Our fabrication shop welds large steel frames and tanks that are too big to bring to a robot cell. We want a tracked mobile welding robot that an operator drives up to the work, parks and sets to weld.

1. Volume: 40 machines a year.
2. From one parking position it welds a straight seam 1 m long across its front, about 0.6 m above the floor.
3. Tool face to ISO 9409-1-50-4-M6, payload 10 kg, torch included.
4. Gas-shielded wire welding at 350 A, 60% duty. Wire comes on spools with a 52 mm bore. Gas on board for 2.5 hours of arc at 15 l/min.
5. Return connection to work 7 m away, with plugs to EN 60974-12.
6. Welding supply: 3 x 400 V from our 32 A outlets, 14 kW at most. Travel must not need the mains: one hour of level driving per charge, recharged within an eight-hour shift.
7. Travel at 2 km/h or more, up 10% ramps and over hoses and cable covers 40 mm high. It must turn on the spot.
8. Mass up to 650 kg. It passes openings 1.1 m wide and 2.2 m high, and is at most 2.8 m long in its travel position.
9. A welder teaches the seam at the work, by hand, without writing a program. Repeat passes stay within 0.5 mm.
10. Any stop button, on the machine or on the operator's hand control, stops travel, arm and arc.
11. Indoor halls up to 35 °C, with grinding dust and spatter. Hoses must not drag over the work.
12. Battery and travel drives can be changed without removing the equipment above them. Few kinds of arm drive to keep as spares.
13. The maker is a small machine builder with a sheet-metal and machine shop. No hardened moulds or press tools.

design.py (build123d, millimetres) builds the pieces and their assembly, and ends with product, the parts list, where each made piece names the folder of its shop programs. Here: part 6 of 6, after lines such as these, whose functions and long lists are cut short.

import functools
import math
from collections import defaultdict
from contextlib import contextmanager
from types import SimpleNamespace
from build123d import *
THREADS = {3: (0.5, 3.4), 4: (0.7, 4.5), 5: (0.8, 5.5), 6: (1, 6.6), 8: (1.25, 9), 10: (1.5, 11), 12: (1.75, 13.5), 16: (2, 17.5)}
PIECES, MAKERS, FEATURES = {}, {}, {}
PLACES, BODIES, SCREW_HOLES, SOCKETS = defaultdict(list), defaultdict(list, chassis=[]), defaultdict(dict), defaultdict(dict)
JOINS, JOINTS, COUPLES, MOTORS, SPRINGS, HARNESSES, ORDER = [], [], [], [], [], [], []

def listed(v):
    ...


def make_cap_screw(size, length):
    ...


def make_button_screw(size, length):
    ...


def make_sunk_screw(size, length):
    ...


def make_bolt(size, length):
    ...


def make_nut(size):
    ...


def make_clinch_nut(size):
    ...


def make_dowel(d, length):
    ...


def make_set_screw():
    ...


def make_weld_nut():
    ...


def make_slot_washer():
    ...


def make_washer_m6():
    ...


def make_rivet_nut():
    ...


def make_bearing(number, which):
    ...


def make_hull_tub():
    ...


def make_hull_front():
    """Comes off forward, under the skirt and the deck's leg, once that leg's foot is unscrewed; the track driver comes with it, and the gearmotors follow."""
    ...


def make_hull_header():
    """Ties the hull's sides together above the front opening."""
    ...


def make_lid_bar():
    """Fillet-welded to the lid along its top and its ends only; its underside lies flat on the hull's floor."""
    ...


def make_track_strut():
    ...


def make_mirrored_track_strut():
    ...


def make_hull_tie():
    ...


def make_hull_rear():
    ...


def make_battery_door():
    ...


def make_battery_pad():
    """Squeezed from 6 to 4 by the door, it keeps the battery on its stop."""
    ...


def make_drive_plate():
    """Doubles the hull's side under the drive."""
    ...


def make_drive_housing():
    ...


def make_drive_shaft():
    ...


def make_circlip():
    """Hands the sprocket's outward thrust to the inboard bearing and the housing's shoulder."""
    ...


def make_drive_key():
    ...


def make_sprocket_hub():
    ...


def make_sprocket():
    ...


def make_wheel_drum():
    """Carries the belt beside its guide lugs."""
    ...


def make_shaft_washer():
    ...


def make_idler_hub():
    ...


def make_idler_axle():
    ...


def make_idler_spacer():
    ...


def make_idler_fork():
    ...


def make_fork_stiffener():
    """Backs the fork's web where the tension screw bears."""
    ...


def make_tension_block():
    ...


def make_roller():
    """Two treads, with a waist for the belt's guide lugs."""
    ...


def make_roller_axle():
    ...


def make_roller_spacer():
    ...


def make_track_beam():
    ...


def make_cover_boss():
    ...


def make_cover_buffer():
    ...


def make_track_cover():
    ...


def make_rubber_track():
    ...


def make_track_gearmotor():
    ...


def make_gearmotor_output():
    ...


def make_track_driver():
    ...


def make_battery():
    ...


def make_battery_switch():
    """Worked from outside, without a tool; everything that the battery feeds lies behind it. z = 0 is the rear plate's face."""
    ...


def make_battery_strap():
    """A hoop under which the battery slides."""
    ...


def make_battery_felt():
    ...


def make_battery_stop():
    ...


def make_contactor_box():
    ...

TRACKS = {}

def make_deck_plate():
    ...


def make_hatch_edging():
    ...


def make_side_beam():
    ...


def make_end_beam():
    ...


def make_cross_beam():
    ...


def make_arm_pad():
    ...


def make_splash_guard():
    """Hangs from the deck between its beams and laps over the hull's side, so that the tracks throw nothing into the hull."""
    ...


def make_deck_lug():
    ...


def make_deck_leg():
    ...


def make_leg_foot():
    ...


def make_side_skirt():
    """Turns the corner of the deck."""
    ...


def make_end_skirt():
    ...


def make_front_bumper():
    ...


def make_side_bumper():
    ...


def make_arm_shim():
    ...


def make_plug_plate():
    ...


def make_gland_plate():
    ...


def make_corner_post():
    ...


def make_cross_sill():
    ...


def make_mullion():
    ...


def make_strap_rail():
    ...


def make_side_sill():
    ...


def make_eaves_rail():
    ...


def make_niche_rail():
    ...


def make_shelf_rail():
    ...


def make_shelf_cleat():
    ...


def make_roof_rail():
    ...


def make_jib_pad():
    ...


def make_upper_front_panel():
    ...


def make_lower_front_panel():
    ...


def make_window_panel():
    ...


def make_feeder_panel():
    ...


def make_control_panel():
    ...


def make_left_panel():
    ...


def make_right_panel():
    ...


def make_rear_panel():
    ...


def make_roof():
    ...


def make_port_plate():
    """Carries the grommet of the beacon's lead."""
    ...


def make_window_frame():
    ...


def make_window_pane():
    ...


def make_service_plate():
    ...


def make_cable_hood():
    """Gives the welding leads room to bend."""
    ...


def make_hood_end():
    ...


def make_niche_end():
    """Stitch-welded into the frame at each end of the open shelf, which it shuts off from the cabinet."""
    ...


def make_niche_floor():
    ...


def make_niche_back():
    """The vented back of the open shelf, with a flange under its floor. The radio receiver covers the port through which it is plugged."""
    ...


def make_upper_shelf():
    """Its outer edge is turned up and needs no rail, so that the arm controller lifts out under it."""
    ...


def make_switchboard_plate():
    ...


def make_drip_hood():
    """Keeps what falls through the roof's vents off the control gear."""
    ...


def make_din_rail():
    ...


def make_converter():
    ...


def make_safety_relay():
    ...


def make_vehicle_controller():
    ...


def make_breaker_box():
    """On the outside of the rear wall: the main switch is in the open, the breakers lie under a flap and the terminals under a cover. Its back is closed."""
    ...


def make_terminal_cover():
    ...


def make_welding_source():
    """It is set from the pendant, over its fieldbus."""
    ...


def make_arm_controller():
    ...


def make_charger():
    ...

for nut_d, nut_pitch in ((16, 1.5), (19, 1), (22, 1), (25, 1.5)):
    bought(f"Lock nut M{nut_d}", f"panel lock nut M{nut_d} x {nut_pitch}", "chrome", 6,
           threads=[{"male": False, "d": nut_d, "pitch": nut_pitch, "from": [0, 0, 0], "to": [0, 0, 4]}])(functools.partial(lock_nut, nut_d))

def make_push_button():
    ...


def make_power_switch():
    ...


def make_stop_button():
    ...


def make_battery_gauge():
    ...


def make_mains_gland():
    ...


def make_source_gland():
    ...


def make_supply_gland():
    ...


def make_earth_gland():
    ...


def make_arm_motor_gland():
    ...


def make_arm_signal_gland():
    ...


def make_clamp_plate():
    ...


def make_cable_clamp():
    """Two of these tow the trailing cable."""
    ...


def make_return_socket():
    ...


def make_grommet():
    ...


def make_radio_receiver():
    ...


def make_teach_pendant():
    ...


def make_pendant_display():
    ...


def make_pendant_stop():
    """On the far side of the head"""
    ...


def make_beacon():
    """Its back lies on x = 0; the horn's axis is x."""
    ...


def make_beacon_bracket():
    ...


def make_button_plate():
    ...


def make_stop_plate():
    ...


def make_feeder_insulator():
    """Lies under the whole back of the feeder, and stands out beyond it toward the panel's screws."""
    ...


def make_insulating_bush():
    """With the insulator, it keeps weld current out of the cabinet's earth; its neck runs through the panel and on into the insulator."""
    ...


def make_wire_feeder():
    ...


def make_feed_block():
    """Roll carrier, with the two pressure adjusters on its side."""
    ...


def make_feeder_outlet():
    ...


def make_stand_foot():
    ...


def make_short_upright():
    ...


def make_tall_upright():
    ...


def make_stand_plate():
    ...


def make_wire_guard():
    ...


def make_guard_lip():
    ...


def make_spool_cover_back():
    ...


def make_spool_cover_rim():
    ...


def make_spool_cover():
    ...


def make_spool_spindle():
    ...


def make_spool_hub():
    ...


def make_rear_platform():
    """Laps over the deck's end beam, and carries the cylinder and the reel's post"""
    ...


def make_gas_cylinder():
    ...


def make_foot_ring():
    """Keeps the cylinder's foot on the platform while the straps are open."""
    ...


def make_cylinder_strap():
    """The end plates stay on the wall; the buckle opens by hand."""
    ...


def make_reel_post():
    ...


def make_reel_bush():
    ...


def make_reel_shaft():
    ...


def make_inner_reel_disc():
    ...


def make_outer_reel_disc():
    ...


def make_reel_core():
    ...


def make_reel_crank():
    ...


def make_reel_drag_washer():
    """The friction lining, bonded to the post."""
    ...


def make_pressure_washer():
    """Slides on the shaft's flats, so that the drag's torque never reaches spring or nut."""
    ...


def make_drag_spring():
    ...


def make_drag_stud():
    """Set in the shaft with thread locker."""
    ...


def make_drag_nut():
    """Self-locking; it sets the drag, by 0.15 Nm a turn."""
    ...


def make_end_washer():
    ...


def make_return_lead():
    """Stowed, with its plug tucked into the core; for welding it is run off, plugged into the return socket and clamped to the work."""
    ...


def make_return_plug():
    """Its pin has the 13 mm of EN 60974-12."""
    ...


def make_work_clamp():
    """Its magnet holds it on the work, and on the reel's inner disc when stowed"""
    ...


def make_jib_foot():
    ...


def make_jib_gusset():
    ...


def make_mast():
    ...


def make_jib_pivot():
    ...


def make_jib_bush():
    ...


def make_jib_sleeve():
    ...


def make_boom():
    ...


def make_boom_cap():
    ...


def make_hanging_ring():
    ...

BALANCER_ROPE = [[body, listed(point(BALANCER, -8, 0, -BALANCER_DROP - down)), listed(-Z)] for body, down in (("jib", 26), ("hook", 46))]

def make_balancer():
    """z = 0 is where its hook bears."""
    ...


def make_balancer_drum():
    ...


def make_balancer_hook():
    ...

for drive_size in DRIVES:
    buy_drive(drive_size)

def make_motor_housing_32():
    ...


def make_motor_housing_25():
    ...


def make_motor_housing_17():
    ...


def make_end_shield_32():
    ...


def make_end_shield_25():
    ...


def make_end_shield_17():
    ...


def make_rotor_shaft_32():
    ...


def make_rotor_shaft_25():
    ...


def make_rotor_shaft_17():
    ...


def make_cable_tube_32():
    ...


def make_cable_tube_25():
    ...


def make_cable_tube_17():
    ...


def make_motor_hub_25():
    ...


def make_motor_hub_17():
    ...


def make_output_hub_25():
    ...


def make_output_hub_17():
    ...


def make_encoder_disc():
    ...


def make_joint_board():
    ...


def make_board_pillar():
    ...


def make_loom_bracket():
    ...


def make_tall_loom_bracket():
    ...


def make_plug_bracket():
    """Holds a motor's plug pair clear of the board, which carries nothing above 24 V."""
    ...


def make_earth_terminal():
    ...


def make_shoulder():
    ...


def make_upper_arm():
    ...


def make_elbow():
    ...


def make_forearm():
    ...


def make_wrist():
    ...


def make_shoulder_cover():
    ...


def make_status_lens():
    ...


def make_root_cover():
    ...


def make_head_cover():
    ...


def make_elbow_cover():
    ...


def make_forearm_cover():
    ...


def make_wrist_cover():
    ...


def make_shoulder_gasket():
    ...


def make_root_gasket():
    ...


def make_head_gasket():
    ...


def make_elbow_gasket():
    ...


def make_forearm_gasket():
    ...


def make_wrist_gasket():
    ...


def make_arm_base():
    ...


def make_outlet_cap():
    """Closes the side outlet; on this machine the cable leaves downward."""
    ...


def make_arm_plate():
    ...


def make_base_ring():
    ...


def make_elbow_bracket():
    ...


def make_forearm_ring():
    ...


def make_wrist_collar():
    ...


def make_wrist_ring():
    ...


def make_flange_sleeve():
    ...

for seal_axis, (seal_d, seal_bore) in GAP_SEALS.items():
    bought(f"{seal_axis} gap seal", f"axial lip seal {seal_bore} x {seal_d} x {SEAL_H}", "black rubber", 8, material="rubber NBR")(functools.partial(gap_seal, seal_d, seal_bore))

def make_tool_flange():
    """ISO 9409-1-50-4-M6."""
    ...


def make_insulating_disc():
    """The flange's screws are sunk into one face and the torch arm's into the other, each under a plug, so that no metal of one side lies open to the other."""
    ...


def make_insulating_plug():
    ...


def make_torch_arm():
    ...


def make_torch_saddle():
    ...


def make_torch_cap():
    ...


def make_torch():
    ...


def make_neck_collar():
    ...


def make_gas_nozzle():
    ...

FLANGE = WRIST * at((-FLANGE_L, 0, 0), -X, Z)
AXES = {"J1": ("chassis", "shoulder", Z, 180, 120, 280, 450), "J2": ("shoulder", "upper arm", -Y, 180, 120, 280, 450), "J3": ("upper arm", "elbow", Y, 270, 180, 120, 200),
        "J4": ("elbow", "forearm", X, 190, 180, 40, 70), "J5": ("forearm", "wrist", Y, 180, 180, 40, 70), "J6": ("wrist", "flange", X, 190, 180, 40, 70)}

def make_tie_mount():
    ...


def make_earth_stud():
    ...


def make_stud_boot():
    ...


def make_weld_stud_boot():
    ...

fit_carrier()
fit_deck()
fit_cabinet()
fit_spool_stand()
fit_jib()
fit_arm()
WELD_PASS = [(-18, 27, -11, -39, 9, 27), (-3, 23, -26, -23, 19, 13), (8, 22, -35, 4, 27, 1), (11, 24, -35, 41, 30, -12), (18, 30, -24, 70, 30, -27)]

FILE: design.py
def parts_list():
    """The pieces; a bought unit lists the tapped holes that screws go into."""
    for name, entry in PIECES.items():
        for hole in FEATURES[name].holes if "bought" in entry and name in FEATURES else ():
            if "tap" in hole:
                end = Vector(hole["at"]) + Vector(hole["along"]) * hole["thread"]
                entry["threads"] = [*entry.get("threads", []), {"male": False, "d": hole["tap"], "pitch": THREADS[hole["tap"]][0], "from": hole["at"], "to": listed(end)}]
    return {name: PIECES[name] for name in PLACES}


if __name__ == "__main__":
    assembly = Compound(children=[
        PLACES["Hull tub"][0] * make_hull_tub(),  # Hull tub-1
        PLACES["Hull header"][0] * make_hull_header(),  # Hull header-1
        PLACES["Hull rear"][0] * make_hull_rear(),  # Hull rear-1
        PLACES["Battery stop"][0] * make_battery_stop(),  # Battery stop-1
        *[where * make_hull_tie() for where in PLACES["Hull tie"]],  # Hull tie
        *[where * make_track_strut() for where in PLACES["Track strut"]],  # Track strut
        *[where * make_weld_nut() for where in PLACES["Weld nut"]],  # Weld nut
        *[where * make_mirrored_track_strut() for where in PLACES["Mirrored track strut"]],  # Mirrored track strut
        *[where * make_roller_axle() for where in PLACES["Roller axle"]],  # Roller axle
        *[where * make_bolt(10, 25) for where in PLACES["Bolt M10x25"]],  # Bolt M10x25
        *[where * make_roller() for where in PLACES["Roller"]],  # Roller
        *[where * make_bearing(6204, "inner") for where in PLACES["Bearing 6204 inner"]],  # Bearing 6204 inner
        *[where * make_bearing(6204, "outer") for where in PLACES["Bearing 6204 outer"]],  # Bearing 6204 outer
        *[where * make_roller_spacer() for where in PLACES["Roller spacer"]],  # Roller spacer
        *[where * make_tension_block() for where in PLACES["Tension block"]],  # Tension block
        *[where * make_bolt(16, 70) for where in PLACES["Bolt M16x70"]],  # Bolt M16x70
        *[where * make_nut(16) for where in PLACES["Nut M16"]],  # Nut M16
        *[where * make_drive_plate() for where in PLACES["Drive plate"]],  # Drive plate
        *[where * make_button_screw(8, 20) for where in PLACES["Button screw M8x20"]],  # Button screw M8x20
        *[where * make_nut(8) for where in PLACES["Nut M8"]],  # Nut M8
        *[where * make_drive_housing() for where in PLACES["Drive housing"]],  # Drive housing
        *[where * make_bearing(6207, "inner") for where in PLACES["Bearing 6207 inner"]],  # Bearing 6207 inner
        *[where * make_bearing(6207, "outer") for where in PLACES["Bearing 6207 outer"]],  # Bearing 6207 outer
        *[where * make_drive_shaft() for where in PLACES["Drive shaft"]],  # Drive shaft
        *[where * make_circlip() for where in PLACES["Circlip"]],  # Circlip
        *[where * make_drive_key() for where in PLACES["Drive key"]],  # Drive key
        *[where * make_track_gearmotor() for where in PLACES["Track gearmotor"]],  # Track gearmotor
        *[where * make_gearmotor_output() for where in PLACES["Gearmotor output"]],  # Gearmotor output
        *[where * make_cap_screw(10, 40) for where in PLACES["Cap screw M10x40"]],  # Cap screw M10x40
        *[where * make_sprocket_hub() for where in PLACES["Sprocket hub"]],  # Sprocket hub
        *[where * make_sprocket() for where in PLACES["Sprocket"]],  # Sprocket
        *[where * make_wheel_drum() for where in PLACES["Wheel drum"]],  # Wheel drum
        *[where * make_cap_screw(8, 25) for where in PLACES["Cap screw M8x25"]],  # Cap screw M8x25
        *[where * make_shaft_washer() for where in PLACES["Shaft washer"]],  # Shaft washer
        *[where * make_bolt(12, 30) for where in PLACES["Bolt M12x30"]],  # Bolt M12x30
        *[where * make_idler_fork() for where in PLACES["Idler fork"]],  # Idler fork
        *[where * make_fork_stiffener() for where in PLACES["Fork stiffener"]],  # Fork stiffener
        *[where * make_idler_axle() for where in PLACES["Idler axle"]],  # Idler axle
        *[where * make_idler_hub() for where in PLACES["Idler hub"]],  # Idler hub
        *[where * make_bearing(6205, "inner") for where in PLACES["Bearing 6205 inner"]],  # Bearing 6205 inner
        *[where * make_bearing(6205, "outer") for where in PLACES["Bearing 6205 outer"]],  # Bearing 6205 outer
        *[where * make_idler_spacer() for where in PLACES["Idler spacer"]],  # Idler spacer
        *[where * make_slot_washer() for where in PLACES["Slot washer"]],  # Slot washer
        *[where * make_bolt(12, 40) for where in PLACES["Bolt M12x40"]],  # Bolt M12x40
        *[where * make_rubber_track() for where in PLACES["Rubber track"]],  # Rubber track
        *[where * make_track_beam() for where in PLACES["Track beam"]],  # Track beam
        *[where * make_cover_buffer() for where in PLACES["Cover buffer"]],  # Cover buffer
        *[where * make_cover_boss() for where in PLACES["Cover boss"]],  # Cover boss
        *[where * make_track_cover() for where in PLACES["Track cover"]],  # Track cover
        *[where * make_button_screw(5, 20) for where in PLACES["Button screw M5x20"]],  # Button screw M5x20
        PLACES["Hull front"][0] * make_hull_front(),  # Hull front-1
        PLACES["Lid bar"][0] * make_lid_bar(),  # Lid bar-1
        PLACES["Track driver"][0] * make_track_driver(),  # Track driver-1
        *[where * make_button_screw(5, 12) for where in PLACES["Button screw M5x12"]],  # Button screw M5x12
        *[where * make_button_screw(6, 12) for where in PLACES["Button screw M6x12"]],  # Button screw M6x12
        *[where * make_sunk_screw(6, 12) for where in PLACES["Sunk screw M6x12"]],  # Sunk screw M6x12
        *[where * make_battery_strap() for where in PLACES["Battery strap"]],  # Battery strap
        *[where * make_battery_felt() for where in PLACES["Battery felt"]],  # Battery felt
        *[where * make_cap_screw(5, 8) for where in PLACES["Cap screw M5x8"]],  # Cap screw M5x8
        PLACES["Battery"][0] * make_battery(),  # Battery-1
        PLACES["Contactor box"][0] * make_contactor_box(),  # Contactor box-1
        PLACES["Battery switch"][0] * make_battery_switch(),  # Battery switch-1
        *[where * make_button_screw(5, 10) for where in PLACES["Button screw M5x10"]],  # Button screw M5x10
        *[where * make_tie_mount() for where in PLACES["Tie mount"]],  # Tie mount
        *[where * make_stud_boot() for where in PLACES["Stud boot"]],  # Stud boot
        PLACES["Battery door"][0] * make_battery_door(),  # Battery door-1
        PLACES["Battery pad"][0] * make_battery_pad(),  # Battery pad-1
        *[where * make_button_screw(5, 8) for where in PLACES["Button screw M5x8"]],  # Button screw M5x8
        PLACES["Deck plate"][0] * make_deck_plate(),  # Deck plate-1
        *[where * make_side_beam() for where in PLACES["Side beam"]],  # Side beam
        *[where * make_end_beam() for where in PLACES["End beam"]],  # End beam
        *[where * make_cross_beam() for where in PLACES["Cross beam"]],  # Cross beam
        PLACES["Arm pad"][0] * make_arm_pad(),  # Arm pad-1
        *[where * make_splash_guard() for where in PLACES["Splash guard"]],  # Splash guard
        *[where * make_earth_stud() for where in PLACES["Earth stud"]],  # Earth stud
        *[where * make_deck_lug() for where in PLACES["Deck lug"]],  # Deck lug
        *[where * make_deck_leg() for where in PLACES["Deck leg"]],  # Deck leg
        PLACES["Rear platform"][0] * make_rear_platform(),  # Rear platform-1
        PLACES["Reel post"][0] * make_reel_post(),  # Reel post-1
        PLACES["Foot ring"][0] * make_foot_ring(),  # Foot ring-1
        *[where * make_leg_foot() for where in PLACES["Leg foot"]],  # Leg foot
        PLACES["Arm shim"][0] * make_arm_shim(),  # Arm shim-1
        PLACES["Arm plate"][0] * make_arm_plate(),  # Arm plate-1
        *[where * make_cap_screw(10, 50) for where in PLACES["Cap screw M10x50"]],  # Cap screw M10x50
        PLACES["Gland plate"][0] * make_gland_plate(),  # Gland plate-1
        PLACES["Arm motor gland"][0] * make_arm_motor_gland(),  # Arm motor gland-1
        *[where * MAKERS["Lock nut M25"]() for where in PLACES["Lock nut M25"]],  # Lock nut M25
        PLACES["Arm signal gland"][0] * make_arm_signal_gland(),  # Arm signal gland-1
        PLACES["Lock nut M16"][0] * MAKERS["Lock nut M16"](),  # Lock nut M16-1
        *[where * make_cap_screw(4, 12) for where in PLACES["Cap screw M4x12"]],  # Cap screw M4x12
        PLACES["Plug plate"][0] * make_plug_plate(),  # Plug plate-1
        *[where * make_bolt(10, 20) for where in PLACES["Bolt M10x20"]],  # Bolt M10x20
        *[where * make_side_skirt() for where in PLACES["Side skirt"]],  # Side skirt
        *[where * make_rivet_nut() for where in PLACES["Rivet nut"]],  # Rivet nut
        *[where * make_end_skirt() for where in PLACES["End skirt"]],  # End skirt
        *[where * make_clamp_plate() for where in PLACES["Clamp plate"]],  # Clamp plate
        *[where * make_cable_clamp() for where in PLACES["Cable clamp"]],  # Cable clamp
        *[where * make_cap_screw(6, 25) for where in PLACES["Cap screw M6x25"]],  # Cap screw M6x25
        PLACES["Front bumper"][0] * make_front_bumper(),  # Front bumper-1
        *[where * make_side_bumper() for where in PLACES["Side bumper"]],  # Side bumper
        PLACES["Welding source"][0] * make_welding_source(),  # Welding source-1
        PLACES["Arm controller"][0] * make_arm_controller(),  # Arm controller-1
        *[where * make_cross_sill() for where in PLACES["Cross sill"]],  # Cross sill
        *[where * make_corner_post() for where in PLACES["Corner post"]],  # Corner post
        *[where * make_mullion() for where in PLACES["Mullion"]],  # Mullion
        *[where * make_side_sill() for where in PLACES["Side sill"]],  # Side sill
        *[where * make_eaves_rail() for where in PLACES["Eaves rail"]],  # Eaves rail
        PLACES["Niche rail"][0] * make_niche_rail(),  # Niche rail-1
        PLACES["Shelf rail"][0] * make_shelf_rail(),  # Shelf rail-1
        *[where * make_roof_rail() for where in PLACES["Roof rail"]],  # Roof rail
        *[where * make_niche_end() for where in PLACES["Niche end"]],  # Niche end
        *[where * make_strap_rail() for where in PLACES["Strap rail"]],  # Strap rail
        *[where * make_shelf_cleat() for where in PLACES["Shelf cleat"]],  # Shelf cleat
        PLACES["Jib pad"][0] * make_jib_pad(),  # Jib pad-1
        PLACES["Hatch edging"][0] * make_hatch_edging(),  # Hatch edging-1
        PLACES["Upper shelf"][0] * make_upper_shelf(),  # Upper shelf-1
        PLACES["Charger"][0] * make_charger(),  # Charger-1
        PLACES["Switchboard plate"][0] * make_switchboard_plate(),  # Switchboard plate-1
        *[where * make_clinch_nut(4) for where in PLACES["Clinch nut M4"]],  # Clinch nut M4
        PLACES["DIN rail"][0] * make_din_rail(),  # DIN rail-1
        *[where * make_button_screw(4, 8) for where in PLACES["Button screw M4x8"]],  # Button screw M4x8
        PLACES["Converter"][0] * make_converter(),  # Converter-1
        PLACES["Safety relay"][0] * make_safety_relay(),  # Safety relay-1
        PLACES["Vehicle controller"][0] * make_vehicle_controller(),  # Vehicle controller-1
        PLACES["Drip hood"][0] * make_drip_hood(),  # Drip hood-1
        PLACES["Niche back"][0] * make_niche_back(),  # Niche back-1
        *[where * make_clinch_nut(3) for where in PLACES["Clinch nut M3"]],  # Clinch nut M3
        PLACES["Niche floor"][0] * make_niche_floor(),  # Niche floor-1
        PLACES["Radio receiver"][0] * make_radio_receiver(),  # Radio receiver-1
        *[where * make_button_screw(3, 6) for where in PLACES["Button screw M3x6"]],  # Button screw M3x6
        PLACES["Control panel"][0] * make_control_panel(),  # Control panel-1
        PLACES["Button plate"][0] * make_button_plate(),  # Button plate-1
        PLACES["Stop plate"][0] * make_stop_plate(),  # Stop plate-1
        PLACES["Power switch"][0] * make_power_switch(),  # Power switch-1
        *[where * MAKERS["Lock nut M19"]() for where in PLACES["Lock nut M19"]],  # Lock nut M19
        *[where * make_push_button() for where in PLACES["Push button"]],  # Push button
        PLACES["Stop button"][0] * make_stop_button(),  # Stop button-1
        *[where * MAKERS["Lock nut M22"]() for where in PLACES["Lock nut M22"]],  # Lock nut M22
        PLACES["Battery gauge"][0] * make_battery_gauge(),  # Battery gauge-1
        PLACES["Window panel"][0] * make_window_panel(),  # Window panel-1
        PLACES["Cable hood"][0] * make_cable_hood(),  # Cable hood-1
        *[where * make_hood_end() for where in PLACES["Hood end"]],  # Hood end
        *[where * make_nut(4) for where in PLACES["Nut M4"]],  # Nut M4
        PLACES["Window pane"][0] * make_window_pane(),  # Window pane-1
        PLACES["Window frame"][0] * make_window_frame(),  # Window frame-1
        *[where * make_button_screw(3, 10) for where in PLACES["Button screw M3x10"]],  # Button screw M3x10
        *[where * make_nut(3) for where in PLACES["Nut M3"]],  # Nut M3
        PLACES["Service plate"][0] * make_service_plate(),  # Service plate-1
        PLACES["Feeder panel"][0] * make_feeder_panel(),  # Feeder panel-1
        PLACES["Feeder insulator"][0] * make_feeder_insulator(),  # Feeder insulator-1
        PLACES["Wire feeder"][0] * make_wire_feeder(),  # Wire feeder-1
        PLACES["Feed block"][0] * make_feed_block(),  # Feed block-1
        *[where * make_cap_screw(6, 16) for where in PLACES["Cap screw M6x16"]],  # Cap screw M6x16
        PLACES["Feeder outlet"][0] * make_feeder_outlet(),  # Feeder outlet-1
        *[where * make_insulating_bush() for where in PLACES["Insulating bush"]],  # Insulating bush
        *[where * make_button_screw(6, 16) for where in PLACES["Button screw M6x16"]],  # Button screw M6x16
        PLACES["Rear panel"][0] * make_rear_panel(),  # Rear panel-1
        PLACES["Breaker box"][0] * make_breaker_box(),  # Breaker box-1
        PLACES["Mains gland"][0] * make_mains_gland(),  # Mains gland-1
        PLACES["Source gland"][0] * make_source_gland(),  # Source gland-1
        *[where * make_supply_gland() for where in PLACES["Supply gland"]],  # Supply gland
        PLACES["Earth gland"][0] * make_earth_gland(),  # Earth gland-1
        PLACES["Return socket"][0] * make_return_socket(),  # Return socket-1
        *[where * make_grommet() for where in PLACES["Grommet"]],  # Grommet
        PLACES["Reel bush"][0] * make_reel_bush(),  # Reel bush-1
        PLACES["Reel drag washer"][0] * make_reel_drag_washer(),  # Reel drag washer-1
        PLACES["Inner reel disc"][0] * make_inner_reel_disc(),  # Inner reel disc-1
        PLACES["Reel shaft"][0] * make_reel_shaft(),  # Reel shaft-1
        PLACES["Reel core"][0] * make_reel_core(),  # Reel core-1
        PLACES["Outer reel disc"][0] * make_outer_reel_disc(),  # Outer reel disc-1
        PLACES["Reel crank"][0] * make_reel_crank(),  # Reel crank-1
        *[where * make_button_screw(8, 16) for where in PLACES["Button screw M8x16"]],  # Button screw M8x16
        PLACES["Pressure washer"][0] * make_pressure_washer(),  # Pressure washer-1
        PLACES["Drag stud"][0] * make_drag_stud(),  # Drag stud-1
        PLACES["Drag spring"][0] * make_drag_spring(),  # Drag spring-1
        *[where * make_end_washer() for where in PLACES["End washer"]],  # End washer
        PLACES["Drag nut"][0] * make_drag_nut(),  # Drag nut-1
        PLACES["Return lead"][0] * make_return_lead(),  # Return lead-1
        PLACES["Return plug"][0] * make_return_plug(),  # Return plug-1
        PLACES["Work clamp"][0] * make_work_clamp(),  # Work clamp-1
        PLACES["Gas cylinder"][0] * make_gas_cylinder(),  # Gas cylinder-1
        *[where * make_cylinder_strap() for where in PLACES["Cylinder strap"]],  # Cylinder strap
        *[where * make_weld_stud_boot() for where in PLACES["Weld stud boot"]],  # Weld stud boot
        PLACES["Terminal cover"][0] * make_terminal_cover(),  # Terminal cover-1
        *[where * make_button_screw(4, 12) for where in PLACES["Button screw M4x12"]],  # Button screw M4x12
        PLACES["Roof"][0] * make_roof(),  # Roof-1
        PLACES["Port plate"][0] * make_port_plate(),  # Port plate-1
        PLACES["Beacon bracket"][0] * make_beacon_bracket(),  # Beacon bracket-1
        PLACES["Beacon"][0] * make_beacon(),  # Beacon-1
        *[where * make_button_screw(5, 16) for where in PLACES["Button screw M5x16"]],  # Button screw M5x16
        PLACES["Upper front panel"][0] * make_upper_front_panel(),  # Upper front panel-1
        PLACES["Lower front panel"][0] * make_lower_front_panel(),  # Lower front panel-1
        PLACES["Left panel"][0] * make_left_panel(),  # Left panel-1
        PLACES["Right panel"][0] * make_right_panel(),  # Right panel-1
        PLACES["Teach pendant"][0] * make_teach_pendant(),  # Teach pendant-1
        PLACES["Pendant display"][0] * make_pendant_display(),  # Pendant display-1
        PLACES["Pendant stop"][0] * make_pendant_stop(),  # Pendant stop-1
        PLACES["Stand plate"][0] * make_stand_plate(),  # Stand plate-1
        PLACES["Short upright"][0] * make_short_upright(),  # Short upright-1
        *[where * make_stand_foot() for where in PLACES["Stand foot"]],  # Stand foot
        PLACES["Tall upright"][0] * make_tall_upright(),  # Tall upright-1
        PLACES["Wire guard"][0] * make_wire_guard(),  # Wire guard-1
        PLACES["Guard lip"][0] * make_guard_lip(),  # Guard lip-1
        *[where * make_cap_screw(4, 6) for where in PLACES["Cap screw M4x6"]],  # Cap screw M4x6
        PLACES["Spool cover back"][0] * make_spool_cover_back(),  # Spool cover back-1
        PLACES["Spool cover rim"][0] * make_spool_cover_rim(),  # Spool cover rim-1
        PLACES["Spool cover"][0] * make_spool_cover(),  # Spool cover-1
        PLACES["Spool spindle"][0] * make_spool_spindle(),  # Spool spindle-1
        PLACES["Spool hub"][0] * make_spool_hub(),  # Spool hub-1
        PLACES["Nut M12"][0] * make_nut(12),  # Nut M12-1
        PLACES["Jib foot"][0] * make_jib_foot(),  # Jib foot-1
        PLACES["Mast"][0] * make_mast(),  # Mast-1
        *[where * make_jib_gusset() for where in PLACES["Jib gusset"]],  # Jib gusset
        PLACES["Jib pivot"][0] * make_jib_pivot(),  # Jib pivot-1
        PLACES["Jib sleeve"][0] * make_jib_sleeve(),  # Jib sleeve-1
        PLACES["Boom"][0] * make_boom(),  # Boom-1
        PLACES["Boom cap"][0] * make_boom_cap(),  # Boom cap-1
        *[where * make_hanging_ring() for where in PLACES["Hanging ring"]],  # Hanging ring
        PLACES["Jib bush"][0] * make_jib_bush(),  # Jib bush-1
        PLACES["Balancer"][0] * make_balancer(),  # Balancer-1
        PLACES["Balancer drum"][0] * make_balancer_drum(),  # Balancer drum-1
        PLACES["Balancer hook"][0] * make_balancer_hook(),  # Balancer hook-1
        PLACES["Arm base"][0] * make_arm_base(),  # Arm base-1
        PLACES["Outlet cap"][0] * make_outlet_cap(),  # Outlet cap-1
        *[where * make_cap_screw(4, 20) for where in PLACES["Cap screw M4x20"]],  # Cap screw M4x20
        *[where * make_earth_terminal() for where in PLACES["Earth terminal"]],  # Earth terminal
        PLACES["Base ring"][0] * make_base_ring(),  # Base ring-1
        PLACES["J1 gap seal"][0] * MAKERS["J1 gap seal"](),  # J1 gap seal-1
        PLACES["Shoulder"][0] * make_shoulder(),  # Shoulder-1
        *[where * make_motor_housing_32() for where in PLACES["Motor housing 32"]],  # Motor housing 32
        *[where * make_bearing(6805, "inner") for where in PLACES["Bearing 6805 inner"]],  # Bearing 6805 inner
        *[where * make_bearing(6805, "outer") for where in PLACES["Bearing 6805 outer"]],  # Bearing 6805 outer
        *[where * MAKERS["Stator 32"]() for where in PLACES["Stator 32"]],  # Stator 32
        *[where * make_rotor_shaft_32() for where in PLACES["Rotor shaft 32"]],  # Rotor shaft 32
        *[where * MAKERS["Rotor 32"]() for where in PLACES["Rotor 32"]],  # Rotor 32
        *[where * MAKERS["Preload washer 25"]() for where in PLACES["Preload washer 25"]],  # Preload washer 25
        *[where * make_end_shield_32() for where in PLACES["End shield 32"]],  # End shield 32
        *[where * MAKERS["Lead bush 25"]() for where in PLACES["Lead bush 25"]],  # Lead bush 25
        *[where * MAKERS["Brake 32"]() for where in PLACES["Brake 32"]],  # Brake 32
        *[where * MAKERS["Brake disc 32"]() for where in PLACES["Brake disc 32"]],  # Brake disc 32
        *[where * make_cap_screw(3, 30) for where in PLACES["Cap screw M3x30"]],  # Cap screw M3x30
        *[where * make_motor_hub_25() for where in PLACES["Motor hub 25"]],  # Motor hub 25
        *[where * make_bearing(6703, "inner") for where in PLACES["Bearing 6703 inner"]],  # Bearing 6703 inner
        *[where * make_bearing(6703, "outer") for where in PLACES["Bearing 6703 outer"]],  # Bearing 6703 outer
        *[where * make_encoder_disc() for where in PLACES["Encoder disc"]],  # Encoder disc
        *[where * MAKERS["Shaft seal 25"]() for where in PLACES["Shaft seal 25"]],  # Shaft seal 25
        *[where * MAKERS["Wave generator 32"]() for where in PLACES["Wave generator 32"]],  # Wave generator 32
        *[where * MAKERS["Tube seal 25"]() for where in PLACES["Tube seal 25"]],  # Tube seal 25
        *[where * MAKERS["Reducer case 32"]() for where in PLACES["Reducer case 32"]],  # Reducer case 32
        *[where * MAKERS["Reducer output 32"]() for where in PLACES["Reducer output 32"]],  # Reducer output 32
        *[where * make_cable_tube_32() for where in PLACES["Cable tube 32"]],  # Cable tube 32
        *[where * MAKERS["Torque sensor 32"]() for where in PLACES["Torque sensor 32"]],  # Torque sensor 32
        *[where * make_dowel(6, 12) for where in PLACES["Dowel 6x12"]],  # Dowel 6x12
        *[where * make_board_pillar() for where in PLACES["Board pillar"]],  # Board pillar
        *[where * make_joint_board() for where in PLACES["Joint board"]],  # Joint board
        *[where * make_output_hub_25() for where in PLACES["Output hub 25"]],  # Output hub 25
        *[where * make_set_screw() for where in PLACES["Set screw M3x4"]],  # Set screw M3x4
        *[where * make_loom_bracket() for where in PLACES["Loom bracket"]],  # Loom bracket
        *[where * make_cap_screw(3, 6) for where in PLACES["Cap screw M3x6"]],  # Cap screw M3x6
        *[where * make_plug_bracket() for where in PLACES["Plug bracket"]],  # Plug bracket
        *[where * make_cap_screw(5, 45) for where in PLACES["Cap screw M5x45"]],  # Cap screw M5x45
        *[where * make_cap_screw(6, 20) for where in PLACES["Cap screw M6x20"]],  # Cap screw M6x20
        PLACES["J2 gap seal"][0] * MAKERS["J2 gap seal"](),  # J2 gap seal-1
        PLACES["Upper arm"][0] * make_upper_arm(),  # Upper arm-1
        PLACES["Motor housing 25"][0] * make_motor_housing_25(),  # Motor housing 25-1
        PLACES["Stator 25"][0] * MAKERS["Stator 25"](),  # Stator 25-1
        PLACES["Rotor shaft 25"][0] * make_rotor_shaft_25(),  # Rotor shaft 25-1
        PLACES["Rotor 25"][0] * MAKERS["Rotor 25"](),  # Rotor 25-1
        PLACES["End shield 25"][0] * make_end_shield_25(),  # End shield 25-1
        PLACES["Brake 25"][0] * MAKERS["Brake 25"](),  # Brake 25-1
        PLACES["Brake disc 25"][0] * MAKERS["Brake disc 25"](),  # Brake disc 25-1
        PLACES["Wave generator 25"][0] * MAKERS["Wave generator 25"](),  # Wave generator 25-1
        PLACES["Reducer case 25"][0] * MAKERS["Reducer case 25"](),  # Reducer case 25-1
        PLACES["Reducer output 25"][0] * MAKERS["Reducer output 25"](),  # Reducer output 25-1
        PLACES["Cable tube 25"][0] * make_cable_tube_25(),  # Cable tube 25-1
        PLACES["Torque sensor 25"][0] * MAKERS["Torque sensor 25"](),  # Torque sensor 25-1
        *[where * make_tall_loom_bracket() for where in PLACES["Tall loom bracket"]],  # Tall loom bracket
        *[where * make_cap_screw(4, 35) for where in PLACES["Cap screw M4x35"]],  # Cap screw M4x35
        PLACES["J3 gap seal"][0] * MAKERS["J3 gap seal"](),  # J3 gap seal-1
        PLACES["Elbow"][0] * make_elbow(),  # Elbow-1
        *[where * make_cap_screw(5, 18) for where in PLACES["Cap screw M5x18"]],  # Cap screw M5x18
        PLACES["Forearm ring"][0] * make_forearm_ring(),  # Forearm ring-1
        PLACES["J4 gap seal"][0] * MAKERS["J4 gap seal"](),  # J4 gap seal-1
        PLACES["Forearm"][0] * make_forearm(),  # Forearm-1
        *[where * make_motor_housing_17() for where in PLACES["Motor housing 17"]],  # Motor housing 17
        *[where * make_bearing(6803, "inner") for where in PLACES["Bearing 6803 inner"]],  # Bearing 6803 inner
        *[where * make_bearing(6803, "outer") for where in PLACES["Bearing 6803 outer"]],  # Bearing 6803 outer
        *[where * MAKERS["Stator 17"]() for where in PLACES["Stator 17"]],  # Stator 17
        *[where * make_rotor_shaft_17() for where in PLACES["Rotor shaft 17"]],  # Rotor shaft 17
        *[where * MAKERS["Rotor 17"]() for where in PLACES["Rotor 17"]],  # Rotor 17
        *[where * MAKERS["Preload washer 17"]() for where in PLACES["Preload washer 17"]],  # Preload washer 17
        *[where * make_end_shield_17() for where in PLACES["End shield 17"]],  # End shield 17
        *[where * MAKERS["Lead bush 17"]() for where in PLACES["Lead bush 17"]],  # Lead bush 17
        *[where * MAKERS["Brake 17"]() for where in PLACES["Brake 17"]],  # Brake 17
        *[where * MAKERS["Brake disc 17"]() for where in PLACES["Brake disc 17"]],  # Brake disc 17
        *[where * make_cap_screw(3, 25) for where in PLACES["Cap screw M3x25"]],  # Cap screw M3x25
        *[where * make_motor_hub_17() for where in PLACES["Motor hub 17"]],  # Motor hub 17
        *[where * make_bearing(6701, "inner") for where in PLACES["Bearing 6701 inner"]],  # Bearing 6701 inner
        *[where * make_bearing(6701, "outer") for where in PLACES["Bearing 6701 outer"]],  # Bearing 6701 outer
        *[where * MAKERS["Shaft seal 17"]() for where in PLACES["Shaft seal 17"]],  # Shaft seal 17
        *[where * MAKERS["Wave generator 17"]() for where in PLACES["Wave generator 17"]],  # Wave generator 17
        *[where * MAKERS["Tube seal 17"]() for where in PLACES["Tube seal 17"]],  # Tube seal 17
        *[where * MAKERS["Reducer case 17"]() for where in PLACES["Reducer case 17"]],  # Reducer case 17
        *[where * MAKERS["Reducer output 17"]() for where in PLACES["Reducer output 17"]],  # Reducer output 17
        *[where * make_cable_tube_17() for where in PLACES["Cable tube 17"]],  # Cable tube 17
        *[where * MAKERS["Torque sensor 17"]() for where in PLACES["Torque sensor 17"]],  # Torque sensor 17
        *[where * make_dowel(4, 10) for where in PLACES["Dowel 4x10"]],  # Dowel 4x10
        *[where * make_output_hub_17() for where in PLACES["Output hub 17"]],  # Output hub 17
        *[where * make_cap_screw(4, 16) for where in PLACES["Cap screw M4x16"]],  # Cap screw M4x16
        PLACES["Elbow bracket"][0] * make_elbow_bracket(),  # Elbow bracket-1
        PLACES["Wrist"][0] * make_wrist(),  # Wrist-1
        PLACES["Wrist collar"][0] * make_wrist_collar(),  # Wrist collar-1
        PLACES["J5 gap seal"][0] * MAKERS["J5 gap seal"](),  # J5 gap seal-1
        PLACES["Wrist ring"][0] * make_wrist_ring(),  # Wrist ring-1
        PLACES["Flange sleeve"][0] * make_flange_sleeve(),  # Flange sleeve-1
        PLACES["J6 gap seal"][0] * MAKERS["J6 gap seal"](),  # J6 gap seal-1
        PLACES["Tool flange"][0] * make_tool_flange(),  # Tool flange-1
        PLACES["Shoulder gasket"][0] * make_shoulder_gasket(),  # Shoulder gasket-1
        PLACES["Shoulder cover"][0] * make_shoulder_cover(),  # Shoulder cover-1
        PLACES["Status lens"][0] * make_status_lens(),  # Status lens-1
        PLACES["Root gasket"][0] * make_root_gasket(),  # Root gasket-1
        PLACES["Root cover"][0] * make_root_cover(),  # Root cover-1
        PLACES["Head gasket"][0] * make_head_gasket(),  # Head gasket-1
        PLACES["Head cover"][0] * make_head_cover(),  # Head cover-1
        PLACES["Elbow gasket"][0] * make_elbow_gasket(),  # Elbow gasket-1
        PLACES["Elbow cover"][0] * make_elbow_cover(),  # Elbow cover-1
        PLACES["Forearm gasket"][0] * make_forearm_gasket(),  # Forearm gasket-1
        PLACES["Forearm cover"][0] * make_forearm_cover(),  # Forearm cover-1
        *[where * make_cap_screw(3, 10) for where in PLACES["Cap screw M3x10"]],  # Cap screw M3x10
        PLACES["Wrist gasket"][0] * make_wrist_gasket(),  # Wrist gasket-1
        PLACES["Wrist cover"][0] * make_wrist_cover(),  # Wrist cover-1
        PLACES["Insulating disc"][0] * make_insulating_disc(),  # Insulating disc-1
        PLACES["Torch arm"][0] * make_torch_arm(),  # Torch arm-1
        *[where * make_washer_m6() for where in PLACES["Washer M6"]],  # Washer M6
        *[where * make_insulating_plug() for where in PLACES["Insulating plug"]],  # Insulating plug
        PLACES["Torch saddle"][0] * make_torch_saddle(),  # Torch saddle-1
        *[where * make_cap_screw(5, 16) for where in PLACES["Cap screw M5x16"]],  # Cap screw M5x16
        PLACES["Torch"][0] * make_torch(),  # Torch-1
        PLACES["Neck collar"][0] * make_neck_collar(),  # Neck collar-1
        PLACES["Torch cap"][0] * make_torch_cap(),  # Torch cap-1
        PLACES["Gas nozzle"][0] * make_gas_nozzle(),  # Gas nozzle-1
    ])

    product = {
        "name": "Tracked mobile welding robot",
        "yearly": 40,
        "pieces": parts_list(),
        "bodies": dict(BODIES),
        "joins": JOINS,
        "joints": JOINTS,
        "couples": COUPLES,
        "drives": MOTORS,
        "springs": SPRINGS,
        "rolls": {"along": [-1, 0, 0], "wheels": [[t.drive, t.drum] for t in TRACKS.values()]},  # the drums run on the belts, and these on the floor
        "tools": [{"on": "Tool flange-1", "at": listed(FLANGE.position), "payload_kg": 10}],  # the torch and its bracket are part of the payload
        "harnesses": HARNESSES,
        "cables": [{"d": 2, "finish": "steel", "through": BALANCER_ROPE}],
        "order": ORDER,
        "show": [
            {"move": {"roll": 600}, "seconds": 1.2},
            {"move": {**dict(zip(AXES, WELD_PASS[0])), "jib": -12, "rope": 200}, "seconds": 1},
            *({"move": {**dict(zip(AXES, pose)), "jib": 6 * k - 12, "spool": 60 * k}, "seconds": 0.7, "steady": True} for k, pose in enumerate(WELD_PASS[1:], 1)),
            {"move": dict.fromkeys([*AXES, "jib", "rope"], 0), "seconds": 1},
        ],
        "carries": [{"on": ["Tool flange-1"], "newtons": 100}, {"on": ["Hanging ring-1"], "newtons": 45}],
        "spec": {"grams": 556000, "volts": 400, "watts": 14000, "mates": [["Tool flange-1", "PCD 50"]]},  # the mass is the sum of the pieces
    }
